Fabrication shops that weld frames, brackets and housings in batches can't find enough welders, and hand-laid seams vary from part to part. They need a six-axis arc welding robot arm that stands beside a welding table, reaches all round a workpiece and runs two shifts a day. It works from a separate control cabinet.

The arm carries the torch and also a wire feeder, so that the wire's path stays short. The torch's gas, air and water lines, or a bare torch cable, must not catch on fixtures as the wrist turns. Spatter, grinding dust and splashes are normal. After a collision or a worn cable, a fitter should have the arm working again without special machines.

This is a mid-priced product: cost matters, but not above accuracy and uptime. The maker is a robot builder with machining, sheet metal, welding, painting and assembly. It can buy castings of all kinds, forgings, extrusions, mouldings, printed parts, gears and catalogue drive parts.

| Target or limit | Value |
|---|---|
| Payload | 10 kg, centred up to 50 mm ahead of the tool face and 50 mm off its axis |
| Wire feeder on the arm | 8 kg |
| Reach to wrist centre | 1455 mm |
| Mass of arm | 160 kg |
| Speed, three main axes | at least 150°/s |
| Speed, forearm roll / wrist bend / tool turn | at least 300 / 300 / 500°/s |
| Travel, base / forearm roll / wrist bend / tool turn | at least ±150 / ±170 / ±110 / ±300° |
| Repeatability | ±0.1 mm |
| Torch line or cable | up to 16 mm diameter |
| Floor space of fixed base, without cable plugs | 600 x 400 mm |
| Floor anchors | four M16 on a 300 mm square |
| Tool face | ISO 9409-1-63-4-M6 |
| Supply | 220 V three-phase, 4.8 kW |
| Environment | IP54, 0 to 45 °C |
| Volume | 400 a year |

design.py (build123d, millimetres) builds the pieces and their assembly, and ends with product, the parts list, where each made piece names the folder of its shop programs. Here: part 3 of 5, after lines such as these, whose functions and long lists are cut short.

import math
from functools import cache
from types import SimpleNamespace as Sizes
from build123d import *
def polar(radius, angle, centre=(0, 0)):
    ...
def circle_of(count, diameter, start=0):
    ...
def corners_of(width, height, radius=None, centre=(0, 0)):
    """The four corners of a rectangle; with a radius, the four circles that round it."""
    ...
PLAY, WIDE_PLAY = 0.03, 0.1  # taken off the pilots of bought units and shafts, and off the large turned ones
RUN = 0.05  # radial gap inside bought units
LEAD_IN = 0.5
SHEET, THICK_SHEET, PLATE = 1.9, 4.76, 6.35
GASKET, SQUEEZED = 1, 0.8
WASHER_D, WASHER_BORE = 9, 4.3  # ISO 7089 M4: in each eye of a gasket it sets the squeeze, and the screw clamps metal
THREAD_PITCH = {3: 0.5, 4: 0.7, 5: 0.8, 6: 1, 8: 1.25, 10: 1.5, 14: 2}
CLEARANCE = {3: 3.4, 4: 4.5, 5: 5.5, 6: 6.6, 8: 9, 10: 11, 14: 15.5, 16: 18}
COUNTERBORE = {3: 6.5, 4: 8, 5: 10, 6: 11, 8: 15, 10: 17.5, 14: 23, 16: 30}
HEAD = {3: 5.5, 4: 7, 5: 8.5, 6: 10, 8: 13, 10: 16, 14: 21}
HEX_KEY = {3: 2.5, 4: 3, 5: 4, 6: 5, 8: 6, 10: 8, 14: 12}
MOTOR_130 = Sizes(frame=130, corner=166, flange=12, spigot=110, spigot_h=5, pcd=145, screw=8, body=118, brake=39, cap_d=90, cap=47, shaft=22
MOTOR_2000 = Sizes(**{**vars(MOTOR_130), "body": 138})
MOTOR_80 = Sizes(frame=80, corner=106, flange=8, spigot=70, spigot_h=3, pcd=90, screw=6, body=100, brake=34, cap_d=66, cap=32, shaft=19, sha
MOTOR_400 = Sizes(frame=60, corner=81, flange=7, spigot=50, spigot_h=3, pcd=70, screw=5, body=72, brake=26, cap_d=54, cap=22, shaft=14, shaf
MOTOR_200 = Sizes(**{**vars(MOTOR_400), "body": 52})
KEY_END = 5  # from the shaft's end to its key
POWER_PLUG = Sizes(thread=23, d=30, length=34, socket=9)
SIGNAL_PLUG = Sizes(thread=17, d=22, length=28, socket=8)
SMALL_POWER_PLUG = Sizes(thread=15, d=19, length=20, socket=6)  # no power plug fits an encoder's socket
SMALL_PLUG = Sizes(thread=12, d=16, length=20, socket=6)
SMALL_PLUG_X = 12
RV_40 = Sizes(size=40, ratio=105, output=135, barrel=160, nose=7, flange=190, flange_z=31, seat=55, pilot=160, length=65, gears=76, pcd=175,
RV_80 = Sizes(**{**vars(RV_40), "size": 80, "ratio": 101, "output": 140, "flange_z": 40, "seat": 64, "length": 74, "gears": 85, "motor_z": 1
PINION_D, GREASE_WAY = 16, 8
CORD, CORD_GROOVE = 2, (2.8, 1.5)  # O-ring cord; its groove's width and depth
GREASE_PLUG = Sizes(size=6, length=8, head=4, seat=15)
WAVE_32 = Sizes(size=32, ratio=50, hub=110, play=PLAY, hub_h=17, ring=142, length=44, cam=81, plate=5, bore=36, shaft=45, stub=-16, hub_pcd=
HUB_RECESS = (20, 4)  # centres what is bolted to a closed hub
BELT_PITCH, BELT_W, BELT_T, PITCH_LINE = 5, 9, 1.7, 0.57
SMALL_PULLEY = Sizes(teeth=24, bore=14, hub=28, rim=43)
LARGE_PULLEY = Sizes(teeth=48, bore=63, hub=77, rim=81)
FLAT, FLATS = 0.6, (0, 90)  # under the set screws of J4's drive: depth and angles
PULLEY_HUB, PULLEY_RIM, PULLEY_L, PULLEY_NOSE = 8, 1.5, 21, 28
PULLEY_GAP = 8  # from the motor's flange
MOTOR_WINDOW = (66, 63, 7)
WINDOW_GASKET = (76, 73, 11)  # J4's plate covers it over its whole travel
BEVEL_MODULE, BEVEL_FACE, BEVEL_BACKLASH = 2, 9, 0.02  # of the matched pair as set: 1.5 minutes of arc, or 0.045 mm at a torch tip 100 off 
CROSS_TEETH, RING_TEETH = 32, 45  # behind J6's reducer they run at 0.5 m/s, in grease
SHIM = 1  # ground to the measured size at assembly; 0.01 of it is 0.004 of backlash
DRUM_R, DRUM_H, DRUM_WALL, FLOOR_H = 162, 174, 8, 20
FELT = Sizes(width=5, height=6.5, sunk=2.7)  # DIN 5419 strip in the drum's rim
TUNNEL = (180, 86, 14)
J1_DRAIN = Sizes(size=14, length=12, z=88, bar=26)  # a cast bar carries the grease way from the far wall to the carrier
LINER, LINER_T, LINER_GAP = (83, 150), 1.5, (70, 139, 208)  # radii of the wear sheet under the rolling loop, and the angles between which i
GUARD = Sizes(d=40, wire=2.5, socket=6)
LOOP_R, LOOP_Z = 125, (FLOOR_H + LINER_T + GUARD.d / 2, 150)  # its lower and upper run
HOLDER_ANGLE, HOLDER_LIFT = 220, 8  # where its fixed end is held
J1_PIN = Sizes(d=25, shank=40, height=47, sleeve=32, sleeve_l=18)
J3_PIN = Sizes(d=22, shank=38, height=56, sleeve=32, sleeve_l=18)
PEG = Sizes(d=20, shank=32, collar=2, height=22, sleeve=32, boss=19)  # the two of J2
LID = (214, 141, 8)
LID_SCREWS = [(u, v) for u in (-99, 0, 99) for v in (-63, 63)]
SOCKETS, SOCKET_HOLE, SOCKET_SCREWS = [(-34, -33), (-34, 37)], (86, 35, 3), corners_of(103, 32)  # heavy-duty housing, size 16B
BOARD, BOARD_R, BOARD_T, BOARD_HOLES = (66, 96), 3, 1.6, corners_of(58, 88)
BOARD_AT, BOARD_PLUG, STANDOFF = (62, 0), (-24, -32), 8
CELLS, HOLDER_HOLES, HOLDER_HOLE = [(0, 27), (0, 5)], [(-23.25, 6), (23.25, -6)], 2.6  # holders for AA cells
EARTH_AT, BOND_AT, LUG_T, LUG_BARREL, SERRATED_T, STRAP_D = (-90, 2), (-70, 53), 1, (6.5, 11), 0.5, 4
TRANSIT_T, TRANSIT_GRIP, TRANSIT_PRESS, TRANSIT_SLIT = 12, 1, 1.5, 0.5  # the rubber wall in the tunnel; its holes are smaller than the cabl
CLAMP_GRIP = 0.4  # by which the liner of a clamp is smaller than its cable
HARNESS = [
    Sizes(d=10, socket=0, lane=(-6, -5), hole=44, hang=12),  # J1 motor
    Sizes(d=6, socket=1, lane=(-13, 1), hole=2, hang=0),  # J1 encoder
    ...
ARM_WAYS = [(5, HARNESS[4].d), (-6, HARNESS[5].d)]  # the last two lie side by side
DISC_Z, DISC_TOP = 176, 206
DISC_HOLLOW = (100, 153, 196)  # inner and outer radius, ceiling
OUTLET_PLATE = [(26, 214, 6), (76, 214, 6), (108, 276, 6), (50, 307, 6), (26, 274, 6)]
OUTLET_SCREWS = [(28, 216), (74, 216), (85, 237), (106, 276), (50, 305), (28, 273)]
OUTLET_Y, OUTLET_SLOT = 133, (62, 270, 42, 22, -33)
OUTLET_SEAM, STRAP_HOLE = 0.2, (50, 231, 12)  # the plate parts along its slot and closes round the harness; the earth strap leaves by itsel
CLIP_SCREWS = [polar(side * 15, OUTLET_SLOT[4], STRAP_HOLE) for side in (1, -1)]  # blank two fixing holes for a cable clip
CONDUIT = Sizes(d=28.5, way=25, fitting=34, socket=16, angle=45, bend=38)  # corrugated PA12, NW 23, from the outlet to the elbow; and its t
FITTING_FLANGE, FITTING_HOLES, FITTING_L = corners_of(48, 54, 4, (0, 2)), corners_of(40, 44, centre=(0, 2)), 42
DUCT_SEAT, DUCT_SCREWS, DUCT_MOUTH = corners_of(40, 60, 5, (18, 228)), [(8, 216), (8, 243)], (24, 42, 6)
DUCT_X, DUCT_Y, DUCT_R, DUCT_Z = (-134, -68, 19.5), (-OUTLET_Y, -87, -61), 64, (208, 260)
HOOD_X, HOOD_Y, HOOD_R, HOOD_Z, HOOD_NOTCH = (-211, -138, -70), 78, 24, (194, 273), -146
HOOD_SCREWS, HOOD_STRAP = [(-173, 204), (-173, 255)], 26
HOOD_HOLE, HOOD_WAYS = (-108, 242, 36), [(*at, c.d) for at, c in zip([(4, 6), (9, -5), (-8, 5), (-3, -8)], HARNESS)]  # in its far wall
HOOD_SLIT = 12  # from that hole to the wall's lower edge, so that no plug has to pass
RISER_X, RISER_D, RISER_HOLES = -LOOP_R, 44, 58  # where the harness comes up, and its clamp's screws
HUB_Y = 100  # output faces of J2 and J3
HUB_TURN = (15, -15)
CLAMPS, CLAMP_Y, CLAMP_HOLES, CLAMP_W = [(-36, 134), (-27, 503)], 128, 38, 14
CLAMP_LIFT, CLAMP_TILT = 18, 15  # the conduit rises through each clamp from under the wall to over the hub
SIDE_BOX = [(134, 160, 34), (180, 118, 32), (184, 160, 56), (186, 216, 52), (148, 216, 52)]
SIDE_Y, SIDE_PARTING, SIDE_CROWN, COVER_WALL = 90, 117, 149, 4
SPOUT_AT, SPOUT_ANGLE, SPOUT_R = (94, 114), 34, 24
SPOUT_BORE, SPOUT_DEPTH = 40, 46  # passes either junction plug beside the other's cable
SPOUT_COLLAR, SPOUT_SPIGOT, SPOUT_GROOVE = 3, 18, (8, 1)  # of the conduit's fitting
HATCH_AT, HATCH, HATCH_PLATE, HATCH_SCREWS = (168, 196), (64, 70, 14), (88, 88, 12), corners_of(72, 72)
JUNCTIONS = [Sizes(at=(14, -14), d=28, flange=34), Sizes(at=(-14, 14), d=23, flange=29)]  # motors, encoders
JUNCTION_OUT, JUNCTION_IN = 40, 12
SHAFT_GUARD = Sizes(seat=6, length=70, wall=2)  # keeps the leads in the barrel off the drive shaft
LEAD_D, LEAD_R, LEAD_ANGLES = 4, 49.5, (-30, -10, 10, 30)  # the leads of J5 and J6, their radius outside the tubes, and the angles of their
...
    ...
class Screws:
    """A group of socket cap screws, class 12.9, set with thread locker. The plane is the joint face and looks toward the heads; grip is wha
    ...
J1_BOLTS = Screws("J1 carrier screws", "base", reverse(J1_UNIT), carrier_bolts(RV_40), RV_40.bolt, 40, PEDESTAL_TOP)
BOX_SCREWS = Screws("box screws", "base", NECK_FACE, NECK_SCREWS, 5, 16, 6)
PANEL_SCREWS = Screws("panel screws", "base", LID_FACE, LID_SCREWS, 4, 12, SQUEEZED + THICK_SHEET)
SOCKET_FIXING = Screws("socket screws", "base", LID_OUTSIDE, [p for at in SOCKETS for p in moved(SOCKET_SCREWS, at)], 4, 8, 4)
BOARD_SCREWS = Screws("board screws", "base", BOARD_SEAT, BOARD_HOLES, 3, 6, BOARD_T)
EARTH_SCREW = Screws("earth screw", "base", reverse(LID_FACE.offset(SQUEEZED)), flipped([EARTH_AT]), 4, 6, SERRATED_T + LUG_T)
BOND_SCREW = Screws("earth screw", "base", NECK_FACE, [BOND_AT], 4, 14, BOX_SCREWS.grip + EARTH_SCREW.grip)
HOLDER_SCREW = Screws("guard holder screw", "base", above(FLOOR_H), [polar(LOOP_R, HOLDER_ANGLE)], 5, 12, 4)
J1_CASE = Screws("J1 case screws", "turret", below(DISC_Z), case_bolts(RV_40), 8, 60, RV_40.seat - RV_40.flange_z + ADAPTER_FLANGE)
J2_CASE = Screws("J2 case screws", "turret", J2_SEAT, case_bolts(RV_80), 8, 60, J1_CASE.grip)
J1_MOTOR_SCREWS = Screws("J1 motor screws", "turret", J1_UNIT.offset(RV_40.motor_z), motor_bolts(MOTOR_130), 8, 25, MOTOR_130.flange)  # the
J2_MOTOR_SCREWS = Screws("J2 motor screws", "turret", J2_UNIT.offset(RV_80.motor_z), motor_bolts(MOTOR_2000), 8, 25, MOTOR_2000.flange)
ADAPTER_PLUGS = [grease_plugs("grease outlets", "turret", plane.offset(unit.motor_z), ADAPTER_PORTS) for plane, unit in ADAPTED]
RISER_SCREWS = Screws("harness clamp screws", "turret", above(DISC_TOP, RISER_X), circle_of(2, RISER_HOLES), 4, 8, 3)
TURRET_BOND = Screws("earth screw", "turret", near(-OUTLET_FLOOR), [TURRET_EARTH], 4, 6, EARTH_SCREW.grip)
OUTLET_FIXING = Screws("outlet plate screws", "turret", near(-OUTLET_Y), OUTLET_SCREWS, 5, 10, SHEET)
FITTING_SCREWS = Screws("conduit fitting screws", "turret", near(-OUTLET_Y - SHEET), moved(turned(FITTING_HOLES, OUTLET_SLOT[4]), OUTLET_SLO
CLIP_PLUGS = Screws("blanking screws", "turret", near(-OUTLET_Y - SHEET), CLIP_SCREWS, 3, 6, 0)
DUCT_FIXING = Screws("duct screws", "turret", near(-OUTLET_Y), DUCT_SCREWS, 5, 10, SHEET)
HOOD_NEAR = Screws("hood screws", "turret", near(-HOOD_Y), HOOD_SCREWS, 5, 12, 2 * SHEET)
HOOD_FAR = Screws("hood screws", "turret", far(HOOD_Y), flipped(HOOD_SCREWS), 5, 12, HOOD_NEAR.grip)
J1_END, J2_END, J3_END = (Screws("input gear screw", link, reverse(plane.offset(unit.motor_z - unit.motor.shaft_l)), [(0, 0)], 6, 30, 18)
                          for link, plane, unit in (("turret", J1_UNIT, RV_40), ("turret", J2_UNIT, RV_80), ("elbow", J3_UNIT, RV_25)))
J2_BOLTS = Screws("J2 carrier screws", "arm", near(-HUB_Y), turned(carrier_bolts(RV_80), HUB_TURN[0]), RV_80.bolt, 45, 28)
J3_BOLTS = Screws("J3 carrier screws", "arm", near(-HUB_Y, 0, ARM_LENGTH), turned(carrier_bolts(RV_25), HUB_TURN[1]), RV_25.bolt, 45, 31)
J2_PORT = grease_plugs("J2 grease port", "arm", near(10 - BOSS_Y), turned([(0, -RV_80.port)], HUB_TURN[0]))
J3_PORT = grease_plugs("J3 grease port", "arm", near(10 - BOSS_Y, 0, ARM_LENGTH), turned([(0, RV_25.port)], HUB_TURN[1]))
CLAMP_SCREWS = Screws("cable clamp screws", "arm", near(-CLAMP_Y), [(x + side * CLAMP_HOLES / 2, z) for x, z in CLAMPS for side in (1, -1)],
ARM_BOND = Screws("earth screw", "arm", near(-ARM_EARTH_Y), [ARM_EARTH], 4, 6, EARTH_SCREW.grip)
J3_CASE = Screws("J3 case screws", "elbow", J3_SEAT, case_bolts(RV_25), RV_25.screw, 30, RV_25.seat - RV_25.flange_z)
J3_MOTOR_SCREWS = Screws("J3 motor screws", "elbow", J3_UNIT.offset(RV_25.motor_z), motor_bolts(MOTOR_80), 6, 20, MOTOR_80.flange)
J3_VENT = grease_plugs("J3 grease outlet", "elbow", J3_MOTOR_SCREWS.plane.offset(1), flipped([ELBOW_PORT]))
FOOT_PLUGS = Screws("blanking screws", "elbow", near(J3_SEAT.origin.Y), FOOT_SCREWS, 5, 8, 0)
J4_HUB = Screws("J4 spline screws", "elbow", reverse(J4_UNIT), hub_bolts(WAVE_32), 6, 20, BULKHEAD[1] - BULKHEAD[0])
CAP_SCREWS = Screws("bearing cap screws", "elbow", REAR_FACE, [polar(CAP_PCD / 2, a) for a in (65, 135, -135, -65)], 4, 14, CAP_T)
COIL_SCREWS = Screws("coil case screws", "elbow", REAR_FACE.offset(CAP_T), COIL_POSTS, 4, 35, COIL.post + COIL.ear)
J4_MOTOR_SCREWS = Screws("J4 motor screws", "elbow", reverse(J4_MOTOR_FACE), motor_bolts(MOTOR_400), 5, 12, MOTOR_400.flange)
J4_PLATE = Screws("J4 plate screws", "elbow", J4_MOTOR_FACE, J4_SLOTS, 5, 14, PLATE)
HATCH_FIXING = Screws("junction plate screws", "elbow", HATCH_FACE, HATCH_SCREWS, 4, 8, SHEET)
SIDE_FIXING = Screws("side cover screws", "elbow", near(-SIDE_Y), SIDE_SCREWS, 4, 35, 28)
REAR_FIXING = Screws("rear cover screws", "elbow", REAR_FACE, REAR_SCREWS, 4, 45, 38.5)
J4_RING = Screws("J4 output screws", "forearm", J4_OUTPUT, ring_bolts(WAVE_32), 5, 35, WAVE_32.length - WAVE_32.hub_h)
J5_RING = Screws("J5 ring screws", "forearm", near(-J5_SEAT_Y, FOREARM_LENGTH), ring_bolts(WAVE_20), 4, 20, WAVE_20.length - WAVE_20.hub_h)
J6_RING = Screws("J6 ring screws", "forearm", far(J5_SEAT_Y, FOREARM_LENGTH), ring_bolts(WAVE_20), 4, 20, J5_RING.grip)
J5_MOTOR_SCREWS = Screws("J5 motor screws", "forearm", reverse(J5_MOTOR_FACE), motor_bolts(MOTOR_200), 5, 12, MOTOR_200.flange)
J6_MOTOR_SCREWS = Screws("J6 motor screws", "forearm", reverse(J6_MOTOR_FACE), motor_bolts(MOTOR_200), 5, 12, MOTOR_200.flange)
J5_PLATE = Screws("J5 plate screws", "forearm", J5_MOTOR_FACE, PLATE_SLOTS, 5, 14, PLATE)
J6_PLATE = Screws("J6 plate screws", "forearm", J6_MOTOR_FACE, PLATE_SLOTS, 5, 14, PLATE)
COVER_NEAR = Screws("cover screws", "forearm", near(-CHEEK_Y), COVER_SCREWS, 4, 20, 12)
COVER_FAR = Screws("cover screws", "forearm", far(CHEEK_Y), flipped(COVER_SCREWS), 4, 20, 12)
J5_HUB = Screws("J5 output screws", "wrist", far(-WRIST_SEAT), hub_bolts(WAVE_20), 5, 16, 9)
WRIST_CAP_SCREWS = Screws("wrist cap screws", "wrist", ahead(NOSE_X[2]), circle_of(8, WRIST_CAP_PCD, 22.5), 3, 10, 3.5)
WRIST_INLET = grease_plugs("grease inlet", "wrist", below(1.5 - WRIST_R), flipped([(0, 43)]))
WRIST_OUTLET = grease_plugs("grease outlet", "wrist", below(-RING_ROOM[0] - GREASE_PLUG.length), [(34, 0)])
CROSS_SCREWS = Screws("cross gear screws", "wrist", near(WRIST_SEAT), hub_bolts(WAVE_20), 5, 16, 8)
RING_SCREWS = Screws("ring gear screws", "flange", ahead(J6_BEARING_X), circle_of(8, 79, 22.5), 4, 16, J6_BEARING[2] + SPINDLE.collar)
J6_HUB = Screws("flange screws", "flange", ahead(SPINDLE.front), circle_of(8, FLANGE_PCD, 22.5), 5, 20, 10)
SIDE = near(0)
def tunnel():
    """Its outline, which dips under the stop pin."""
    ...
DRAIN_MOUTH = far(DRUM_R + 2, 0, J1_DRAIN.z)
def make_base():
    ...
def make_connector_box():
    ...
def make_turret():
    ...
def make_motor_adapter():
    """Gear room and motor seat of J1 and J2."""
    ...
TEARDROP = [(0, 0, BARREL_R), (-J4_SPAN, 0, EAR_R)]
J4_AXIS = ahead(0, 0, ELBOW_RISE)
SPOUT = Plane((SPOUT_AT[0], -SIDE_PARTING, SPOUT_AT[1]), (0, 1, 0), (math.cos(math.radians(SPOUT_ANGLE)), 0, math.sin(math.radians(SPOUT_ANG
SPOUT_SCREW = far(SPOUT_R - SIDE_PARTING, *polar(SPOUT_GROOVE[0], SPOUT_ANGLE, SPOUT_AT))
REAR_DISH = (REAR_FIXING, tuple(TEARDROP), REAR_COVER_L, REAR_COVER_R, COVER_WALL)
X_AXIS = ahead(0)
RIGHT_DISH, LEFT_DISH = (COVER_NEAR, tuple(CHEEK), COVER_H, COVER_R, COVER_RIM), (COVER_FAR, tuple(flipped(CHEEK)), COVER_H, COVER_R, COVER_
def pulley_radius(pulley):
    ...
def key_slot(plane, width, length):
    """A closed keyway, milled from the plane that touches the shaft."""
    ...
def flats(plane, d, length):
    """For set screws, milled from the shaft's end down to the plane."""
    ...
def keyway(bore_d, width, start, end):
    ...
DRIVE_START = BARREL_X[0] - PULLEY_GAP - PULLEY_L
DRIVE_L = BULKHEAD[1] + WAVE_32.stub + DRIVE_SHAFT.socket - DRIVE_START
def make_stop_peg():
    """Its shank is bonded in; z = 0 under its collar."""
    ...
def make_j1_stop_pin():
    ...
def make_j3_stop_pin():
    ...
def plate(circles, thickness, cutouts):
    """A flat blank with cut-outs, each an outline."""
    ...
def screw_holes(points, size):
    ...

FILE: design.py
def make_connector_panel():
    top = above(THICK_SHEET)
    with BuildPart() as sheet:
        plate(corners_of(*LID), THICK_SHEET, [*screw_holes(LID_SCREWS, PANEL_SCREWS.size), *(corners_of(*SOCKET_HOLE, at) for at in SOCKETS)])
        tapped("socket screws", top, SOCKET_FIXING.points, SOCKET_FIXING.size, THICK_SHEET, through=True)
        tapped("board standoffs", top, moved(BOARD_HOLES, BOARD_AT), BOARD_SCREWS.size, THICK_SHEET, through=True)
        tapped("earth screw", top, [EARTH_AT], EARTH_SCREW.size, THICK_SHEET, through=True)
    return sheet.part


def outlet_half(way):
    """What lies under (-1) or over (1) the seam."""
    x, z, length, width, angle = OUTLET_SLOT
    other = corners_of(200, 200, 1, (0, way * (OUTLET_SEAM / 2 - 100)))
    beyond = moved([(*at, 1) for at in turned([c[:2] for c in other], angle)], (x, z))
    mine = lambda points: [at for at in points if way * turned(moved([at], (-x, -z)), -angle)[0][1] > 0]
    strap = [[(*at, STRAP_HOLE[2] / 2)] for at in mine([STRAP_HOLE[:2]])]
    with BuildPart() as sheet:
        plate(OUTLET_PLATE, SHEET, [beyond, slot((x, z), length, width, angle), *screw_holes(mine(OUTLET_SCREWS), OUTLET_FIXING.size), *strap])
        tapped("screw holes", above(SHEET), mine([*FITTING_SCREWS.points, *CLIP_SCREWS]), FITTING_SCREWS.size, SHEET, through=True)
    return sheet.part


def make_outlet_plate():
    return outlet_half(-1)


def make_outlet_top_plate():
    return outlet_half(1)


def make_junction_plate():
    with BuildPart() as sheet:
        plate(corners_of(*HATCH_PLATE), SHEET, [*screw_holes(HATCH_SCREWS, HATCH_FIXING.size), *([(*j.at, j.d / 2 + 0.2)] for j in JUNCTIONS)])
    return sheet.part


HOOD_WALL = [(HOOD_X[2], HOOD_Y), (HOOD_X[0], HOOD_Y), (HOOD_X[0], -HOOD_Y), (HOOD_X[1], -HOOD_Y)]
DUCT_WALL = [(DUCT_X[0], DUCT_Y[2]), (DUCT_X[0], DUCT_Y[0]), (DUCT_X[2], DUCT_Y[0])]


def make_hood_wall():
    """Notched where it crosses the turret's disc."""
    with BuildPart() as wall:
        add(bent_wall(HOOD_WALL, HOOD_R, *HOOD_Z))
        cut(Solid.make_box(100, 2 * HOOD_Y + 20, DUCT_Z[0], Plane((HOOD_NOTCH, -HOOD_Y - 10, 0))))
        cut(*(rod(SIDE, CLEARANCE[HOOD_NEAR.size] / 2, -100, 100, at) for at in HOOD_SCREWS))
        cut(rod(SIDE, HOOD_HOLE[2] / 2, -100, 0, HOOD_HOLE[:2]), Solid.make_box(HOOD_SLIT, 100, HOOD_HOLE[1], Plane((HOOD_HOLE[0] - HOOD_SLIT / 2, 0, 0))))
    return wall.part


def make_hood_top():
    (rear, step, front), r, edge = HOOD_X, HOOD_R, HOOD_Y + SHEET
    shape = [(front - 2, edge - 2, 2), (rear + r, HOOD_Y - r, r + SHEET), (rear + r, r - HOOD_Y, r + SHEET), (step - 2, 2 - edge, 2), (step + 8, DUCT_Y[2] - 7, -8), (front - 2, DUCT_Y[2] + 3, 2)]
    with BuildPart() as top:
        plate(shape, SHEET, [])
    return top.part


def make_hood_strap():
    """Clamps the hood's wall against the turret's tail."""
    with BuildPart() as strap:
        plate(corners_of(HOOD_STRAP, HOOD_Z[1] - HOOD_Z[0], 1, (HOOD_SCREWS[0][0], sum(HOOD_Z) / 2)), SHEET, screw_holes(HOOD_SCREWS, HOOD_NEAR.size))
    return strap.part


def make_duct_wall():
    with BuildPart() as wall:
        add(bent_wall(DUCT_WALL, DUCT_R, *DUCT_Z))
        cut(*(rod(SIDE, CLEARANCE[DUCT_FIXING.size] / 2, 120, 150, at) for at in DUCT_SCREWS))
    return wall.part


def make_duct_top():
    (rear, step, front), (outer, inner, side), r = DUCT_X, DUCT_Y, DUCT_R
    shape = [(rear + 2 - SHEET, side - 2, 2), (rear + r, outer + r, r + SHEET), (front - 2, outer + 2 - SHEET, 2), (front - 2, inner - 2, 2), (step + 8, inner + 8, -8), (step - 2, side - 2, 2)]
    with BuildPart() as top:
        plate(shape, SHEET, [])
    return top.part


def gasket(circles, width, screws):
    """A band of rubber with an eye that grips a washer at each screw."""
    with BuildSketch() as band:
        add(outline(inset(circles, 0.5)))
        add(outline(inset(circles, width)), mode=Mode.SUBTRACT)
        with Locations(*screws.points):
            Circle(SCREW_BOSS - 0.5)
            Circle(WASHER_D / 2 - 0.1, mode=Mode.SUBTRACT)
    with BuildPart() as sheet:
        extrude(band.sketch, GASKET, dir=(0, 0, 1))
    return sheet.part


def make_belt_cover_gasket():
    """Self-adhesive on the side of the cover."""
    return gasket(inset(CHEEK, 1.5), 6.5, COVER_NEAR)


def make_side_cover_gasket():
    return gasket(inset(SIDE_BOX, 1), 8, SIDE_FIXING)


def make_rear_cover_gasket():
    return gasket(TEARDROP, 5, REAR_FIXING)


def make_panel_gasket():
    with BuildPart() as sheet:
        plate(corners_of(*LID), GASKET, [*([(*at, WASHER_D / 2 - 0.1)] for at in LID_SCREWS), corners_of(LID[0] - 14, LID[1] - 28, 10)])
    return sheet.part


def make_window_gasket():
    """Shuts the J4 belt room under the motor's plate."""
    with BuildPart() as sheet:
        plate(inset(corners_of(*WINDOW_GASKET), 0.3), GASKET, [corners_of(*MOTOR_WINDOW)])
    return sheet.part


def make_transit():
    """Opens at its slit to go round the harness. Pressed into the base's tunnel, it grips the fixed end and shuts the connector box."""
    first = min(c.hole for c in HARNESS)
    with BuildPart() as wall:
        plate(inset(tunnel(), -TRANSIT_PRESS), TRANSIT_T, [slot((first + TUNNEL[0] / 2, 0), TUNNEL[0], TRANSIT_SLIT), *([(c.hole, 0, (c.d - TRANSIT_GRIP) / 2)] for c in HARNESS)])
    return wall.part


def make_loop_liner():
    """Keeps the rolling loop off the cast floor; its gap passes the shelf."""
    gap = [(0, 0, 2), *((*polar(2 * LINER[1], angle), 2) for angle in LINER_GAP)]
    with BuildPart() as sheet:
        plate([(0, 0, LINER[1])], LINER_T, [[(0, 0, LINER[0])], gap, *screw_holes(HOLDER_SCREW.points, HOLDER_SCREW.size)])
    return sheet.part


def make_battery_board():
    """Keeps the encoders' turn counts."""
    with BuildPart() as board:
        plate(corners_of(*BOARD, BOARD_R), BOARD_T, [*([(*at, 1.6)] for at in BOARD_HOLES), *([(*at, HOLDER_HOLE / 2)] for cell in CELLS for at in moved(HOLDER_HOLES, cell))])
    return board.part


# ---- Bought units. A motor's flange lies on z = 0, its shaft points up


def motor_section(motor):
    half, notch = motor.frame / 2, HEAD[motor.screw] / 2 + 1
    with BuildSketch() as section:
        RectangleRounded(motor.frame, motor.frame, 2)
        with PolarLocations(motor.pcd / 2 + half / 2 - notch, 4, 45):
            SlotOverall(half, 2 * notch, mode=Mode.SUBTRACT)
        Circle(motor.corner / 2 - 8, mode=Mode.INTERSECT)
    return section.sketch


def motor_sockets(motor):
    """Power and signal: where each socket stands, and its plug."""
    tail = -motor.body - motor.brake - motor.cap
    if motor.frame == MOTOR_200.frame:
        return [(below(tail, 0, -SMALL_PLUG_X), SMALL_POWER_PLUG), (below(tail, 0, SMALL_PLUG_X), SMALL_PLUG)]
    return [(radial(motor.frame / 2 + 3, -motor.body - motor.brake / 2), POWER_PLUG), (radial(motor.cap_d / 2 + 3, tail + motor.cap / 2), SIGNAL_PLUG)]


def socket(plane, plug):
    add(spun([(0, -6), (plug.d / 2, -6), (plug.d / 2, 0), (plug.thread / 2, 0), (plug.thread / 2, plug.socket, 0.5), (0, plug.socket)], plane) if plug in (POWER_PLUG, SIGNAL_PLUG) else rod(plane, plug.thread / 2, -1, plug.socket))
    FEATURES.append(Sizes(kind="thread", male=True, d=plug.thread, pitch=1, start=plane.origin, end=plane.offset(plug.socket).origin))


def make_stator(motor):
    magnets, journal = 0.27 * motor.frame, motor.shaft / 2 + 1.5
    with BuildPart() as stator:
        with BuildSketch():
            Rectangle(motor.frame, motor.frame)
            Circle(motor.corner / 2, mode=Mode.INTERSECT)
        extrude(amount=-motor.flange)
        extrude(motor_section(motor), -motor.body)
        add(spun([(0, 0), ((motor.spigot - PLAY) / 2, 0), ((motor.spigot - PLAY) / 2, motor.spigot_h, LEAD_IN), (0, motor.spigot_h)]))
        cut(rod(above(0), magnets + 0.5, -motor.body, -motor.flange - 6), rod(above(0), journal + RUN, -motor.body, motor.spigot_h))
        holes("flange holes", above(0), motor_bolts(motor), CLEARANCE[motor.screw], motor.flange, through=True)
    return stator.part


def make_rotor(motor):
    """Shaft, magnets, brake disc and encoder disc."""
    magnets, journal, shaft = 0.27 * motor.frame, motor.shaft / 2 + 1.5, (motor.shaft - PLAY) / 2
    disc, code, front = -motor.body - motor.brake + 7, -motor.body - motor.brake - 8, -motor.flange - 6 - RUN
    with BuildPart() as rotor:
        add(spun([(0, code), (magnets - 2, code), (magnets - 2, code + 1), (journal, code + 1), (journal, disc), (magnets, disc), (magnets, disc + 3), (journal, disc + 3), (journal, RUN - motor.body), (journal + 2, RUN - motor.body),
                  (journal + 2, 6 - motor.body), (magnets, 6 - motor.body), (magnets, front - 6), (journal + 2, front - 6), (journal + 2, front), (journal, front), (journal, motor.spigot_h), (shaft, motor.spigot_h), (shaft, motor.shaft_l, LEAD_IN), (0, motor.shaft_l)]))
        key_slot(radial(motor.shaft / 2, motor.shaft_l - KEY_END - motor.key_l / 2), motor.key, motor.key_l)
        if motor.end_screw:
            tapped("end screw", above(motor.shaft_l), [(0, 0)], motor.end_screw, J1_END.length - J1_END.grip)
    return rotor.part


def make_brake(motor):
    magnets, journal, back = 0.27 * motor.frame, motor.shaft / 2 + 1.5, -motor.body - motor.brake
    with BuildPart() as brake:
        extrude(Pos(0, 0, back) * motor_section(motor), motor.brake)
        if motor.frame > MOTOR_200.frame:
            socket(*motor_sockets(motor)[0])
        cut(rod(above(0), journal + RUN, back, 0), rod(above(0), magnets + 1, back, back + 10.2))
    return brake.part


def make_encoder(motor):
    top, r = -motor.body - motor.brake, motor.cap_d / 2
    with BuildPart() as cap:
        add(spun([(0, top - motor.cap), (r, top - motor.cap, 3), (r, top), (0, top)]))
        for plane, plug in motor_sockets(motor)[motor.frame > MOTOR_200.frame:]:
            socket(plane, plug)
        cut(rod(above(0), r - 4, top - motor.cap + 5, top))
    return cap.part


def make_plug(plug):
    """A keyed angle plug with its coupling ring; the lead leaves at the side."""
    r = plug.d / 2
    with BuildPart() as shell:
        add(spun([(plug.thread / 2, 0), (r, 0, 0.5), (r, plug.socket + 3), (r - 1, plug.socket + 3), (r - 1, plug.length, 2), (0, plug.length), (0, plug.socket + 1), (plug.thread / 2, plug.socket + 1)]))
        FEATURES.append(Sizes(kind="thread", male=False, d=plug.thread, pitch=1, start=Vector(0, 0, 0), end=Vector(0, 0, plug.socket + 1)))
    return shell.part


def make_key(motor):
    with BuildPart() as key:
        extrude(outline(slot((0, 0), motor.key_l, motor.key)), motor.key, dir=(0, 0, 1))
    return key.part


def rv_levels(unit):
    """Where the carrier's two flanges end, and the radii of its bearing seats."""
    return 2 * unit.bolt + 2, unit.length - 15, unit.output / 2 - 4, unit.barrel / 2 - 5


def make_rv_case(unit):
    low, high, _, outer = rv_levels(unit)
    barrel, pilot, ring, (groove, sunk) = unit.barrel / 2, (unit.pilot - PLAY) / 2, unit.output / 2 + 4, CORD_GROOVE
    seal = (unit.seat + unit.length - groove) / 2
    with BuildPart() as case:
        add(spun([(unit.output / 2 + RUN, unit.nose), (barrel, unit.nose, 1), (barrel, unit.flange_z), (unit.flange / 2, unit.flange_z, 1), (unit.flange / 2, unit.seat, LEAD_IN), (pilot, unit.seat),
                  (pilot, seal), (unit.pilot / 2 - sunk, seal), (unit.pilot / 2 - sunk, seal + groove), (pilot, seal + groove), (pilot, unit.length, LEAD_IN),
                  (outer, unit.length), (outer, high), (ring, high), (ring, low), (outer, low), (outer, low - 11), (unit.output / 2 + RUN, low - 11)]))
        add([rod(above(0), 1.5, low, high, at) for at in circle_of(unit.lobes + 1, 2 * ring)])
        holes("case screws", above(unit.seat), case_bolts(unit), CLEARANCE[unit.screw], unit.seat - unit.flange_z, through=True)
    return case.part


def make_rv_carrier(unit):
    """Output flange, posts, hold flange, two crankshafts and their spur gears."""
    low, high, seat, _ = rv_levels(unit)
    r, (groove, sunk), ring = (unit.output - PLAY) / 2, CORD_GROOVE, (unit.face_ring + CORD) / 2
    with BuildPart() as carrier:
        add(spun([(0, 0), (ring - groove / 2, 0), (ring - groove / 2, sunk), (ring + groove / 2, sunk), (ring + groove / 2, 0), (r, 0, LEAD_IN), (r, low - 11 - RUN), (seat, low - 11 - RUN), (seat, low), (0, low)]))
        add(spun([(12, high), (seat, high), (seat, high + 11 + RUN), (r, high + 11 + RUN), (r, unit.length), (12, unit.length)]))
        holes("grease ways", below(0), circle_of(2, 2 * unit.port, 90), GREASE_WAY, unit.length, through=True)
        for side in (1, -1):
            add(rod(above(0), unit.bolt, low, high, (side * unit.row, 0)))
            add(rod(above(0), unit.bolt - 3, low, unit.gears, (0, side * unit.crank)))
            add(rod(above(0), unit.crank - PINION_D / 2 - 0.3, unit.length + 2, unit.gears, (0, side * unit.crank)))
        tapped("carrier screws", below(0), carrier_bolts(unit), unit.bolt, unit.bolt + 3)
    return carrier.part


def make_rv_bearing(unit):
    _, _, seat, outer = rv_levels(unit)
    with BuildPart() as ring:
        add(spun(tube(seat + RUN, outer, 0, 11)))
    return ring.part


def make_rv_disc(unit):
    low, high, _, _ = rv_levels(unit)
    with BuildPart() as disc:
        with BuildSketch():
            with BuildLine():
                rim = [polar(unit.output / 2 + (0.3, 1.3, 2.3, 1.3)[k % 4], 90 * k / unit.lobes) for k in range(4 * unit.lobes + 1)]
                for k in range(0, 4 * unit.lobes, 2):
                    ThreePointArc(rim[k - 1 if k else -2], rim[k], rim[k + 1])
            make_face()
            Circle(12, mode=Mode.SUBTRACT)
            with Locations((unit.row, 0), (-unit.row, 0)):
                Circle(unit.bolt + 2, mode=Mode.SUBTRACT)
            with Locations((0, unit.crank), (0, -unit.crank)):
                Circle(unit.bolt - 3, mode=Mode.SUBTRACT)
            with Locations((0, unit.port), (0, -unit.port)):
                Circle(GREASE_WAY / 2, mode=Mode.SUBTRACT)
        extrude(amount=(high - low) / 2 - 1)
    return disc.part


def make_input_gear(unit):
    motor = unit.motor
    top, floor, tip = unit.motor_z - motor.spigot_h - 1, unit.motor_z - motor.shaft_l, unit.length - 3
    with BuildPart() as gear:
        add(spun([(CLEARANCE[motor.end_screw] / 2, tip), (PINION_D / 2, tip, LEAD_IN), (PINION_D / 2, floor - 3), (unit.sleeve / 2, floor - 3, 2), (unit.sleeve / 2, top, LEAD_IN), (motor.shaft / 2, top, LEAD_IN),
                  (motor.shaft / 2, floor), (CLEARANCE[motor.end_screw] / 2, floor)]))
        keyway(motor.shaft, motor.key, floor + 2, top)
    return gear.part


def roller_track(unit, gap):
    """The V of the crossed roller bearing."""
    r, middle, half = unit.hub / 2 + gap, (unit.hub_h + unit.length - 7) / 2, min(3, (unit.length - 7 - unit.hub_h) / 2 - 0.5)
    return [(r, middle - half), (r + half, middle), (r, middle + half)]


def make_circular_spline(unit):
    r, teeth, inner = (unit.hub - unit.play) / 2, unit.cam / 2 + 0.9, (unit.shaft / 2 + RUN) * bool(unit.bore)
    with BuildPart() as spline:
        add(spun([(inner, 0), (r, 0, LEAD_IN), *roller_track(unit, -unit.play / 2), (r, unit.length - 7), (teeth, unit.length - 7), (teeth, unit.plate), (inner, unit.plate)]))
        tapped("spline screws", below(0), hub_bolts(unit), unit.hub_screw, 10 if unit.bore else unit.plate, through=not unit.bore)
        if not unit.bore:
            bore("pilot", below(0), *HUB_RECESS)
    return spline.part


def make_roller_ring(unit):
    r, inner, shaft, end = (unit.ring - PLAY) / 2, unit.hub / 2 + RUN, unit.shaft / 2 + RUN, unit.length
    pilot = [((unit.pilot - PLAY) / 2, end), ((unit.pilot - PLAY) / 2, end + 3, LEAD_IN), (shaft, end + 3)] if unit.pilot else [(shaft, end)]
    with BuildPart() as ring:
        add(spun([(inner, unit.hub_h), (r, unit.hub_h, LEAD_IN), (r, end, LEAD_IN), *pilot, (shaft, end - 5), (inner, end - 5), *roller_track(unit, RUN)[::-1]]))
        holes("ring screws", above(end), ring_bolts(unit), CLEARANCE[unit.ring_screw], end - unit.hub_h, through=True)
    return ring.part

def make_flexspline(unit):
    inner, outer, brim = unit.cam / 2 + RUN, unit.cam / 2 + 0.85, unit.hub / 2 + RUN
    with BuildPart() as hat:
        add(spun([(inner, unit.plate + 1), (outer, unit.plate + 1), (outer, unit.length - 6), (brim, unit.length - 6), (brim, unit.length - 5), (inner, unit.length - 5)]))
    return hat.part


def make_wave_generator(unit):
    r, cam, low, stop = (unit.shaft - PLAY) / 2, unit.cam / 2, unit.plate + 2, unit.length - 5 - RUN
    start, end = min(unit.stub, 0.5), unit.length + max(unit.stub, 0)
    rear = [(unit.bore / 2, start), (r, start, LEAD_IN), (r, unit.plate + RUN), (r + 3, unit.plate + RUN), (r + 3, low)] if unit.bore else [(0, low)]
    with BuildPart() as generator:
        add(spun([*rear, (cam, low), (cam, low + 8), (r + 3, low + 8), (r + 3, stop), (r, stop), (r, end, LEAD_IN), (unit.bore / 2, end)]))
        if unit.bore:
            flats(below(start + DRIVE_SHAFT.socket), unit.shaft, DRIVE_SHAFT.socket)
        else:
            key_slot(radial(unit.shaft / 2, end - KEY_END - MOTOR_200.key_l / 2), MOTOR_200.key, MOTOR_200.key_l)
    return generator.part


def bevel_gear(teeth, mate, hub, first_gap):
    """Straight teeth with spherical involute flanks, for shafts at right angles; the apex lies at the origin. Hub: the corners behind the teeth, round to the front of the bore."""
    m, cone = BEVEL_MODULE, math.atan2(teeth, mate)
    pitch, apex, base = m * teeth / 2, m * mate / 2, math.asin(math.sin(cone) * math.cos(math.radians(20)))
    reach = math.hypot(pitch, apex)
    toe = 1 - BEVEL_FACE / reach
    on_cone = lambda scale, height: (scale * (pitch + height * math.cos(cone)), scale * (apex - height * math.sin(cone)))
    involute = lambda tilt: math.acos(math.cos(tilt) / math.cos(base)) / math.sin(base) - math.acos(math.tan(base) / math.tan(tilt)) if tilt > base else 0

    def flank(height, side, scale):
        """Each gear of the pair gives half of the backlash."""
        tilt = cone + math.atan(height / reach)
        half = (math.pi * m + BEVEL_BACKLASH) / (4 * pitch) + involute(tilt) - involute(cone)
        ray = Vector(math.sin(tilt) * math.cos(half), side * math.sin(tilt) * math.sin(half), math.cos(tilt))
        return ray * scale * reach**2 / ray.dot(Vector(pitch, 0, apex))

    def gap(scale):
        left, right = ([flank(0.3 * k * m, side, scale) for k in range(-4, 5)] for side in (1, -1))
        return Wire([Edge.make_spline(left), Edge.make_line(left[-1], right[-1]), Edge.make_spline(right[::-1]), Edge.make_line(right[0], left[0])])

    with BuildPart() as gear:
        add(spun([(hub[-1][0], on_cone(toe, -1.7 * m)[1]), on_cone(toe, -1.7 * m), on_cone(toe, m), on_cone(1, m), on_cone(1, -2 * m), *hub]))
        tool = Solid.make_loft([gap(toe - 0.03), gap(1.03)], ruled=True)
        cut(*(Rot(0, 0, first_gap + 360 * k / teeth) * tool for k in range(teeth)))
    return gear.part


def make_cross_gear():
    """The pinion, on the output of J6's reducer."""
    back, pilot, floor = WRIST_SEAT - SHIM, (HUB_RECESS[0] - PLAY) / 2, WRIST_SEAT - CROSS_SCREWS.grip
    with BuildPart() as gear:
        add(bevel_gear(CROSS_TEETH, RING_TEETH, [(28, back), (pilot, back), (pilot, back + 4, LEAD_IN), (0, back + 4), (0, floor), (21.5, floor)], 0))
        holes("screw holes", above(back), CROSS_SCREWS.points, CLEARANCE[CROSS_SCREWS.size], back - floor, through=True)
    return gear.part


def make_ring_gear():
    back, rim, pilot, web = J6_BEARING_X, J6_BEARING[0] / 2 + RACE, SPINDLE.pilot / 2, SEAL_BOSS[1] + 2
    with BuildPart() as gear:
        add(bevel_gear(RING_TEETH, CROSS_TEETH, [(43.5, web), (43.5, back - 4), (rim, back - 4), (rim, back), (pilot, back, LEAD_IN), (pilot, web), (SEAL_BOSS[0] + 2, web)], 180 / RING_TEETH))
        tapped("screw holes", above(back), RING_SCREWS.points, RING_SCREWS.size, RING_SCREWS.length - RING_SCREWS.grip)
    return gear.part


def make_belt(span, driven):
    loop = [(0, 0, pulley_radius(SMALL_PULLEY)), (span, 0, pulley_radius(driven))]
    with BuildPart() as belt:
        add(prism(above(0), inset(loop, -BELT_T), 0, BELT_W))
        cut(prism(above(0), loop, -1, BELT_W + 1))
    return belt.part


def make_bearing_ring(size, outer):
    """The balls or rollers, which hold the rings together, are drawn as a ridge on the inner one"""
    bore_d, outside, width = size
    wall = (0.25 if size is J6_BEARING else 0.16) * (outside - bore_d)
    r = bore_d / 2 + wall + RUN * outer
    track = [(r, 0), (r, width / 2 - 2), (r + 2, width / 2), (r, width / 2 + 2), (r, width)]
    with BuildPart() as ring:
        add(spun([(outside / 2, 0, 0.3), (outside / 2, width, 0.3), *track[::-1]] if outer else [(bore_d / 2, 0, 0.3), *track, (bore_d / 2, width, 0.3)]))
    return ring.part


def make_lip_seal(size):
    lip, outside, width = size[0] / 2, size[1] / 2, size[2]
    with BuildPart() as seal:
        add(spun([(lip, 1), (lip + 1.5, 1), (lip + 1.5, width - 1.5), (outside - 1.5, width - 1.5), (outside - 1.5, 0), (outside, 0, 0.4), (outside, width), (lip + 0.5, width)]))
    return seal.part


def make_o_ring(inside):
    with BuildPart() as ring:
        Torus((inside + CORD) / 2, CORD / 2)
    return ring.part


def make_grommet(hole, wall, ways=()):
    """Its membrane is pierced for each cable, at (u, v, diameter)."""
    r = hole / 2
    with BuildPart() as grommet:
        add(spun([(0, 1 - wall), (r - 2.5, 1 - wall), (r - 2.5, 2, 0.8), (r + 3, 2, 1), (r + 3, 0), (r, 0), (r, -wall), (r + 2, -wall), (r, -wall - 2), (r - 2.5, -wall - 2), (r - 2.5, -wall - 1), (0, -wall - 1)]))
        for u, v, d in ways:
            cut(rod(above(-wall), d / 2 + 0.2, -2, 2, (u, v)))
    return grommet.part


def cable_grips(plane, start, end):
    """The two ways through a fitting's strain relief."""
    return [rod(plane, (d - CLAMP_GRIP) / 2, start, end, (side, 0)) for side, d in ARM_WAYS]


def make_outlet_fitting():
    """Grips the conduit and both cables, and seals on the plate. Its two halves are drawn as one"""
    axis, floor = Plane.XY.rotated((-CONDUIT.angle, 0, 0)), FITTING_L - CONDUIT.socket
    with BuildPart() as fitting:
        add(spun([(0, -CONDUIT.fitting), (CONDUIT.fitting / 2, -CONDUIT.fitting), (CONDUIT.fitting / 2, FITTING_L, 1), (0, FITTING_L)], axis))
        split(bisect_by=Plane.XY)
        add(prism(above(0), FITTING_FLANGE, 0, FITTING_SCREWS.grip))
        cut(rod(axis, CONDUIT.way / 2, -CONDUIT.fitting, floor - 8), *cable_grips(axis, 0, FITTING_L), rod(axis, (CONDUIT.d - CLAMP_GRIP) / 2, floor, FITTING_L))
        holes("fixing holes", above(FITTING_SCREWS.grip), FITTING_HOLES, CLEARANCE[FITTING_SCREWS.size], FITTING_SCREWS.grip, through=True)
    return fitting.part


SPOUT_BEND_AXIS = Axis((0, CONDUIT.bend, -SPOUT_COLLAR), (1, 0, 0))


def spout_bend(angle):
    """Looks along the fitting, out of the spout, so far round its bend."""
    return Plane(Vector(0, 0, -SPOUT_COLLAR) + Vector(0, CONDUIT.bend, 0) - Vector(0, CONDUIT.bend, 0).rotate(Axis.X, angle), (1, 0, 0), Vector(0, 0, -1).rotate(Axis.X, angle))


def make_spout_fitting():
    """Grips the conduit and both cables; its spigot is sealed into the spout, and locked by a set screw in its groove. Its two halves are drawn as one"""
    r, (at, depth), mouth = (SPOUT_BORE - WIDE_PLAY) / 2, SPOUT_GROOVE, spout_bend(CONDUIT.angle)
    with BuildPart() as fitting:
        add(spun([(0, -SPOUT_COLLAR), (SPOUT_R - 1, -SPOUT_COLLAR, 1), (SPOUT_R - 1, 0), (r, 0), (r, at - 2.5), (r - depth, at - 2.5), (r - depth, at + 2.5), (r, at + 2.5), (r, SPOUT_SPIGOT, 1), (0, SPOUT_SPIGOT)]))
        cut(rod(above(0), CONDUIT.way / 2, -SPOUT_COLLAR, SPOUT_SPIGOT - 8), *cable_grips(above(0).rotated((0, 0, 180)), 0, SPOUT_SPIGOT))
        with BuildSketch(below(-SPOUT_COLLAR)):
            Circle(CONDUIT.fitting / 2)
            Circle(CONDUIT.way / 2, mode=Mode.SUBTRACT)
        revolve(axis=SPOUT_BEND_AXIS, revolution_arc=CONDUIT.angle)
        add(spun([((CONDUIT.d - CLAMP_GRIP) / 2, 0), (CONDUIT.fitting / 2, 0), (CONDUIT.fitting / 2, CONDUIT.socket, 1), ((CONDUIT.d - CLAMP_GRIP) / 2, CONDUIT.socket)], mouth))
    return fitting.part


def make_torch_grommet():
    """Its lip runs on the torch tube."""
    r, lip, wall = TORCH_HOLE / 2, TORCH_TUBE.d / 2, COVER_WALL
    with BuildPart() as grommet:
        add(spun([(lip, 2, 0.5), (r + 3, 2, 1), (r + 3, 0), (r, 0), (r, -wall), (r + 2, -wall), (r, -wall - 2), (lip + 1, -wall - 2)]))
    return grommet.part


def make_harness_clamp():
    """Split round the harness, and screwed into the turret's disc; its socket grips the moving end of the spring guard. Its two halves are drawn as one"""
    grip, r = RISER_SCREWS.grip, RISER_D / 2
    with BuildPart() as clamp:
        add(prism(above(0), [(0, -r + 18, r + 1), (RISER_HOLES / 2, 0, 5), (0, r - 18, r + 1), (-RISER_HOLES / 2, 0, 5)], 0, grip))
        add(spun([(0, 0), (0, DISC_HOLLOW[2] - DISC_TOP), (r - 0.2, DISC_HOLLOW[2] - DISC_TOP, 1), (r - 0.2, 0)]))
        cut(*(rod(above(0), (c.d - CLAMP_GRIP) / 2, -20, 20, (-c.lane[0], -c.lane[1])) for c in HARNESS))
        cut(rod(above(DISC_HOLLOW[2] - DISC_TOP), (GUARD.d - CLAMP_GRIP) / 2, 0, GUARD.socket))
        holes("fixing holes", above(grip), RISER_SCREWS.points, CLEARANCE[RISER_SCREWS.size], grip, through=True)
    return clamp.part


def make_guard_holder():
    """The fixed end of the spring guard snaps in by hand, through the tunnel."""
    r, centre, grip = GUARD.d / 2, HOLDER_LIFT + GUARD.d / 2, HOLDER_SCREW.grip - LINER_T
    with BuildPart() as holder:
        add(prism(SIDE, [(-12, 1, 1), (12, 1, 1), (0, centre, r + 3)], -8, 8))
        cut(rod(SIDE, r - CLAMP_GRIP / 2, -9, 9, (0, centre)), prism(SIDE, [(0, centre, r - 6), (0, centre + r, r - 1)], -9, 9))
        holes("screw head", above(HOLDER_LIFT + 2), [(0, 0)], COUNTERBORE[HOLDER_SCREW.size], HOLDER_LIFT + 2 - grip, flat=True)
        holes("screw hole", above(grip), [(0, 0)], CLEARANCE[HOLDER_SCREW.size], grip, through=True)
    return holder.part


def make_gland():
    size = GLAND
    with BuildPart() as gland:
        with BuildSketch():
            RegularPolygon(size.flats / 2, 6, major_radius=False, rotation=30)
        extrude(amount=size.height - 4)
        add(spun([(0, -size.length), (size.size / 2, -size.length, 0.6), (size.size / 2, 0), (size.flats / 2 - 0.5, 0), (size.flats / 2 - 0.5, size.height, -2.5), (0, size.height)]))
        cut(rod(above(0), LEAD_D / 2, -size.length, size.height))
        FEATURES.append(Sizes(kind="thread", male=True, d=size.size, pitch=THREAD_PITCH[size.size], start=Vector(0, 0, 0), end=Vector(0, 0, -size.length)))
    return gland.part


LANE_R = (TORCH_TUBE.d + J4_TUBE.bore) / 4


def make_lead_tie():
    """Binds the wrist's leads to the torch tube, where they stop twisting. Its head is left out"""
    bundle = [(0, 0, TORCH_TUBE.d / 2), *((*polar(LANE_R, a), LEAD_D / 2) for a in LEAD_ANGLES)]
    with BuildPart() as tie:
        add(prism(above(0), inset(bundle, -1.2), -2.4, 2.4))
        cut(prism(above(0), bundle, -3, 3))
    return tie.part


def make_sealing_cap():
    d, height = SEALING_CAP
    with BuildPart() as cap:
        add(spun([(0, 0), (d / 2, 0, 0.5), (d / 2, height), (d / 2 - 1.5, height), (d / 2 - 1.5, 1.5), (0, 1.5)]))
    return cap.part


def make_drain_plug():
    """Set with thread sealant."""
    size, length = J1_DRAIN.size, J1_DRAIN.length
    with BuildPart() as plug:
        add(spun([(0, -length), (size / 2, -length, 1), (size / 2, 0), (0, 0)]))
        hex_socket(6, 0, 5)
        FEATURES.append(Sizes(kind="thread", male=True, d=size, pitch=THREAD_PITCH[size], start=Vector(0, 0, 0), end=Vector(0, 0, -length)))
    return plug.part


def make_ring(inside_d, outside_d, height):
    with BuildPart() as ring:
        add(spun(tube(inside_d / 2, outside_d / 2, 0, height)))
    return ring.part


def make_pin_sleeve(size):
    """Stretched onto the tip of a stop pin, in the pin's own coordinates."""
    with BuildPart() as sleeve:
        add(spun(tube(size.d / 2 - 0.2, size.sleeve / 2, size.height - size.sleeve_l, size.height)))
    return sleeve.part


def make_grease_plug():
    size, length, head = GREASE_PLUG.size, GREASE_PLUG.length, GREASE_PLUG.head
    with BuildPart() as plug:
        add(spun([(0, -length), (size / 2, -length, 0.6), (size / 2, 0), (HEAD[size] / 2, 0), (HEAD[size] / 2, head, 0.6), (0, head)]))
        hex_socket(4, head, 3)
        FEATURES.append(Sizes(kind="thread", male=True, d=size, pitch=THREAD_PITCH[size], start=Vector(0, 0, 0), end=Vector(0, 0, -length)))
    return plug.part


def make_socket():
    """Heavy-duty bulkhead housing of size 16B, with its insert and locking lever."""
    length, width, r = SOCKET_HOLE
    with BuildPart() as housing:
        add(prism(above(0), corners_of(113, 43, 4), 0, SOCKET_FIXING.grip))
        add(prism(above(0), corners_of(length + 6, width + 2, 5), 0, 22))
        add(prism(above(0), corners_of(length - 2, width - 2, r), -20, 0))
        cut(prism(above(0), corners_of(length - 4, width - 8, r), 14, 23))
        for side in (1, -1):
            add(prism(ahead(side * (length / 2 + 3.5)), [(0, 12, 5), (-17, 29, 4)], -1, 1))
        add(rod(ahead(0), 3, -length / 2 - 3.5, length / 2 + 3.5, (-17, 29)))
        holes("fixing holes", above(SOCKET_FIXING.grip), SOCKET_SCREWS, CLEARANCE[SOCKET_FIXING.size], SOCKET_FIXING.grip, through=True)
    return housing.part


def make_junction(size):
    r = size.d / 2
    with BuildPart() as plug:
        add(spun([(0, -JUNCTION_IN), (r, -JUNCTION_IN, 0.6), (r, 0), (size.flange / 2, 0), (size.flange / 2, 3), (r + 1, 3), (r + 1, 14), (r, 14), (r, JUNCTION_OUT, 3), (0, JUNCTION_OUT)]))
        FEATURES.append(Sizes(kind="thread", male=True, d=size.d, pitch=1, start=Vector(0, 0, 0), end=Vector(0, 0, -JUNCTION_IN)))
    return plug.part


def make_junction_ring(size):
    with BuildPart() as ring:
        add(spun(tube(size.d / 2, size.flange / 2, -4, 0)))
        FEATURES.append(Sizes(kind="thread", male=False, d=size.d, pitch=1, start=Vector(0, 0, 0), end=Vector(0, 0, -4)))
    return ring.part


CLAMP_AXIS = above(CLAMP_LIFT).rotated((CLAMP_TILT - 90, 0, 0))


def make_cable_clamp():
    """Holds the conduit in a swivel ball. Its halves and its ball are drawn as one"""
    with BuildPart() as saddle:
        add(prism(above(0), corners_of(CLAMP_HOLES + 10, CLAMP_W, 4), 0, CLAMP_SCREWS.grip))
        add(rod(SIDE, CLAMP_LIFT - 0.5, -CLAMP_W / 2, CLAMP_W / 2, (0, CLAMP_LIFT + 0.5)))
        cut(rod(CLAMP_AXIS, (CONDUIT.d - CLAMP_GRIP) / 2, -CLAMP_W, CLAMP_W))
        holes("fixing holes", above(CLAMP_SCREWS.grip), [(side * CLAMP_HOLES / 2, 0) for side in (1, -1)], CLEARANCE[CLAMP_SCREWS.size], CLAMP_SCREWS.grip, through=True)
    return saddle.part


def make_standoff():
    size = BOARD_SCREWS.size
    with BuildPart() as pillar:
        with BuildSketch():
            RegularPolygon(2.75, 6, major_radius=False)
        extrude(amount=-STANDOFF)
        add(rod(above(0), size / 2, -STANDOFF - 4, -STANDOFF))
        FEATURES.append(Sizes(kind="thread", male=True, d=size, pitch=THREAD_PITCH[size], start=Vector(0, 0, -STANDOFF), end=Vector(0, 0, -STANDOFF - 4)))
        tapped("screw", above(0), [(0, 0)], size, 4.5)
    return pillar.part


def make_earth_lug():
    reach, height = LUG_BARREL
    with BuildPart() as lug:
        add(prism(above(0), [(0, 0, 4), (reach, 0, 2)], 0, LUG_T))
        add(rod(above(0), 2, 0, height, (reach, 0)))
        cut(rod(above(0), WASHER_BORE / 2, -1, 2))
    return lug.part


def hex_socket(size, top, depth):
    cut(Solid.extrude(Face(Wire.make_polygon([(*p, top) for p in circle_of(6, size / math.cos(math.radians(30)))])), (0, 0, -depth)))


@cache
def make_screw(size, length):
    with BuildPart() as screw:
        add(spun([(0, -length), (size / 2, -length, 0.1 * size), (size / 2, 0), (HEAD[size] / 2, 0), (HEAD[size] / 2, size, 0.1 * size), (0, size)]))
        hex_socket(HEX_KEY[size], size, 0.55 * size)
    return screw.part


def make_set_screw(length):
    """Set with thread locker."""
    with BuildPart() as screw:
        add(spun([(0, -length), (2, -length, 0.48), (2, 0), (0, 0)]))
        hex_socket(2, 0, 1.95)
    return screw.part


# ---- Assembly

J1_MOTOR = reverse(J1_MOTOR_SCREWS.plane).location * Rot(0, 0, -90)
J2_MOTOR = reverse(J2_MOTOR_SCREWS.plane).location
J3_MOTOR = ELBOW * reverse(J3_MOTOR_SCREWS.plane).location
J4_MOTOR = ELBOW * J4_MOTOR_FACE.location
WRIST_MOTORS = [FOREARM * J5_MOTOR_FACE.location, FOREARM * J6_MOTOR_FACE.location]
BELT_MOTORS = [J4_MOTOR, *WRIST_MOTORS]
BIG_MOTORS = [(J1_MOTOR, MOTOR_130), (J2_MOTOR, MOTOR_2000), (J3_MOTOR, MOTOR_80)]
RV_PLACES = [J1_UNIT.location, J2_UNIT.location, ELBOW * J3_UNIT.location]
CARRIERS = [J1_UNIT.location, *(ARM * far(-HUB_Y, 0, z).location * Rot(0, 0, -angle) for (_, z), angle in zip(HUBS, HUB_TURN))]
J4_PLACE, J5_PLACE, J6_PLACE = ELBOW * J4_UNIT.location, FOREARM * J5_UNIT.location, FOREARM * J6_UNIT.location
CROSS, ALONG_J6 = WRIST * far(0).location, WRIST * X_AXIS.location
CLOCKED = Rot(0, 0, -45)  # J4's set screws face the motor
DRIVE = ELBOW * J4_AXIS.offset(DRIVE_START).location * CLOCKED
LARGE_PULLEY_PLACE = ELBOW * REAR_FACE.offset(PULLEY_GAP).location * Rot(0, 0, 180) * CLOCKED
PULLEYS = [*(motor * Pos(0, 0, PULLEY_GAP) for motor in BELT_MOTORS), *(unit * Pos(0, 0, MOTOR_Y + PULLEY_GAP - WRIST_SEAT) for unit in (J5_PLACE, J6_PLACE))]
BELT_Z = PULLEY_HUB + PULLEY_RIM + 1


def key_place(motor):
    return radial(motor.shaft / 2 - motor.key / 2 - 0.5, motor.shaft_l - KEY_END - motor.key_l / 2).location


def belt_place(k, driven):
    start = PULLEYS[k] * Pos(0, 0, BELT_Z)
    toward = (start.inverse() * driven).position
    return start * Rot(0, 0, math.degrees(math.atan2(toward.Y, toward.X)))


def screws(size, length):
    return [place * make_screw(size, length) for group in Screws.groups if group.piece == f"Screw M{size}x{length}" for place in group.places]


def each(places, piece):
    return [place * piece for place in places]


def inside(places, *heights):
    return [place * Pos(0, 0, z) for place in places for z in heights]


def bearing_levels(unit):
    low, high, _, _ = rv_levels(unit)
    return low - 11, high


def disc_levels(unit):
    low, high, _, _ = rv_levels(unit)
    return low + 0.5, (low + high + 1) / 2


def pilot_level(unit):
    return (unit.seat + unit.length) / 2


def seal_level(unit):
    return unit.motor_z - unit.motor.spigot_h - 1 - unit.seal[2]


def on_shaft(motor, unit):
    """An input gear, clocked to its motor's key."""
    return motor * below(unit.motor_z).location


SET_SCREWS_5 = [*(place * radial(SMALL_PULLEY.hub / 2, PULLEY_HUB / 2).location for place in PULLEYS), ELBOW * SPOUT_SCREW.offset(-WIDE_PLAY / 2).location]
SET_SCREWS_6 = [place * radial(d / 2 - FLAT + 6, z, angle).location
                for place, d, z in ((DRIVE, WAVE_32.shaft, DRIVE_L - DRIVE_SHAFT.socket / 2), (LARGE_PULLEY_PLACE, LARGE_PULLEY.bore, PULLEY_HUB / 2)) for angle in FLATS]
POWER_PLUGS, SIGNAL_PLUGS = ([place * motor_sockets(motor)[k][0].location for place, motor in BIG_MOTORS] for k in (0, 1))
SMALL_POWER_PLUGS, SMALL_PLUGS = ([place * motor_sockets(motor)[k][0].location for place, motor in zip(BELT_MOTORS, (MOTOR_400, MOTOR_200, MOTOR_200))] for k in (0, 1))
GLANDS = [ELBOW * REAR_FACE.location * Rot(0, 0, angle) * below(-J4_BEARING[2] - SHAFT_GUARD.seat, LEAD_R).location for angle in GLAND_ANGLES]
SPOUT_FITTING = ELBOW * SPOUT.location * Rot(0, 0, 90)  # it bends away from the arm
CLAMP_SEATS = [near(-CLAMP_Y, *at).location * Rot(0, 0, angle) for at, angle in zip(CLAMPS, (180, 0))]
DRAIN = DRAIN_MOUTH.offset(-1).location
STOPS = [ARM * seat.location for seat in PEG_SEATS]
GASKETED = [PANEL_SCREWS, SIDE_FIXING, REAR_FIXING, COVER_NEAR, COVER_FAR]
EARTH_SCREWS = [EARTH_SCREW, BOND_SCREW, TURRET_BOND, ARM_BOND]
EARTH_SEATS = inside([screw.places[0] for screw in EARTH_SCREWS], -EARTH_SCREW.grip)
FELT_BORE = 2 * (DRUM_R - DRUM_WALL)
JUNCTION_PLACES = [ELBOW * HATCH_FACE.location * Pos(j.at) for j in JUNCTIONS]
SQUEEZE = (SQUEEZED - GASKET) / 2

if __name__ == "__main__":
    assembly = Compound(children=[
        Location() * make_base(),  # Base-1
        Location() * make_connector_box(),  # Connector box-1
        LID_FACE.offset(SQUEEZE).location * make_panel_gasket(),  # Panel gasket-1
        LID_FACE.offset(SQUEEZED).location * make_connector_panel(),  # Connector panel-1
        *each([LID_OUTSIDE.location * Pos(at) * Rot(0, 0, 180 * k) for k, at in enumerate(SOCKETS)], make_socket()),  # Socket
        *each([BOARD_SEAT.location * Pos(at) for at in BOARD_HOLES], make_standoff()),  # Standoff
        BOARD_SEAT.location * make_battery_board(),  # Battery board-1
        *each(EARTH_SEATS, make_ring(WASHER_BORE, 8, SERRATED_T)),  # Serrated washer
        *each(inside(EARTH_SEATS, SERRATED_T), make_earth_lug()),  # Earth lug
        TRANSIT.location * make_transit(),  # Transit-1
        Pos(0, 0, FLOOR_H) * make_loop_liner(),  # Loop liner-1
        Rot(0, 0, HOLDER_ANGLE) * Pos(LOOP_R, 0, FLOOR_H + LINER_T) * make_guard_holder(),  # Guard holder-1
        DRAIN * make_drain_plug(),  # Drain plug-1
        Pos(0, 0, DRUM_H - FELT.sunk) * make_ring(FELT_BORE, FELT_BORE + 2 * FELT.width, FELT.height),  # Felt seal-1
        *each(STOPS, make_stop_peg()),  # Stop peg
        *each(inside(STOPS, PEG.collar), make_ring(PEG.d - 0.4, PEG.sleeve, PEG.height - PEG.collar)),  # Stop sleeve
        J1_PIN_SEAT.location * make_j1_stop_pin(),  # J1 stop pin-1
        J1_PIN_SEAT.location * make_pin_sleeve(J1_PIN),  # J1 stop sleeve-1
        ARM * J3_PIN_SEAT.location * make_j3_stop_pin(),  # J3 stop pin-1
        ARM * J3_PIN_SEAT.location * make_pin_sleeve(J3_PIN),  # J3 stop sleeve-1
        Location() * make_turret(),  # Turret-1
        RISER_SCREWS.plane.location * make_harness_clamp(),  # Harness clamp-1
        Location() * make_hood_wall(),  # Hood wall-1
        Pos(0, 0, HOOD_Z[1]) * make_hood_top(),  # Hood top-1
        far(HOOD_Y + SHEET, *HOOD_HOLE[:2]).location * make_grommet(HOOD_HOLE[2], SHEET, flipped(HOOD_WAYS)),  # Hood grommet-1
        *each([near(-HOOD_Y - SHEET).location, near(HOOD_Y + 2 * SHEET).location], make_hood_strap()),  # Hood strap
        Location() * make_duct_wall(),  # Duct wall-1
        Pos(0, 0, DUCT_Z[1]) * make_duct_top(),  # Duct top-1
        near(-OUTLET_Y).location * make_outlet_plate(),  # Outlet plate-1
        near(-OUTLET_Y).location * make_outlet_top_plate(),  # Outlet top plate-1
        OUTLET_FACE.location * make_outlet_fitting(),  # Outlet fitting-1
        near(-OUTLET_Y - SHEET, *STRAP_HOLE[:2]).location * make_grommet(STRAP_HOLE[2], SHEET, [(0, 0, STRAP_D)]),  # Outlet grommet-1
        *each([plane.offset(unit.seat).location for plane, unit in ADAPTED], make_motor_adapter()),  # Motor adapter
        *each([plane.offset(seal_level(unit)).location for plane, unit in ADAPTED], make_lip_seal(RV_40.seal)),  # Lip seal 40
        *each([plane.offset(pilot_level(unit)).location for plane, unit in ADAPTED], make_o_ring(RV_40.pilot - 3)),  # O-ring 157
        *each(inside(CARRIERS[:2], CORD_GROOVE[1] / 2), make_o_ring(RV_40.face_ring)),  # O-ring 121
        RV_PLACES[0] * make_rv_case(RV_40),  # Reducer 40 case-1
        *each(inside(RV_PLACES[:1], *bearing_levels(RV_40)), make_rv_bearing(RV_40)),  # Reducer 40 main bearing
        CARRIERS[0] * make_rv_carrier(RV_40),  # Reducer 40 carrier-1
        *each(inside(CARRIERS[:1], *disc_levels(RV_40)), make_rv_disc(RV_40)),  # Reducer 40 disc
        on_shaft(J1_MOTOR, RV_40) * make_input_gear(RV_40),  # Reducer 40 input gear-1
        J1_MOTOR * make_stator(MOTOR_130),  # Motor 1500 stator-1
        J1_MOTOR * make_rotor(MOTOR_130),  # Motor 1500 rotor-1
        J1_MOTOR * make_brake(MOTOR_130),  # Motor 1500 brake-1
        J1_MOTOR * make_encoder(MOTOR_130),  # Motor 1500 encoder-1
        RV_PLACES[1] * make_rv_case(RV_80),  # Reducer 80 case-1
        *each(inside(RV_PLACES[1:2], *bearing_levels(RV_80)), make_rv_bearing(RV_80)),  # Reducer 80 main bearing
        CARRIERS[1] * make_rv_carrier(RV_80),  # Reducer 80 carrier-1
        *each(inside(CARRIERS[1:2], *disc_levels(RV_80)), make_rv_disc(RV_80)),  # Reducer 80 disc
        on_shaft(J2_MOTOR, RV_80) * make_input_gear(RV_80),  # Reducer 80 input gear-1
        J2_MOTOR * make_stator(MOTOR_2000),  # Motor 2000 stator-1
        J2_MOTOR * make_rotor(MOTOR_2000),  # Motor 2000 rotor-1
        J2_MOTOR * make_brake(MOTOR_2000),  # Motor 2000 brake-1
        J2_MOTOR * make_encoder(MOTOR_2000),  # Motor 2000 encoder-1
        *each([place * key_place(motor) for place, motor in BIG_MOTORS], make_key(MOTOR_130)),  # Key 6
        *each(POWER_PLUGS, make_plug(POWER_PLUG)),  # Power plug
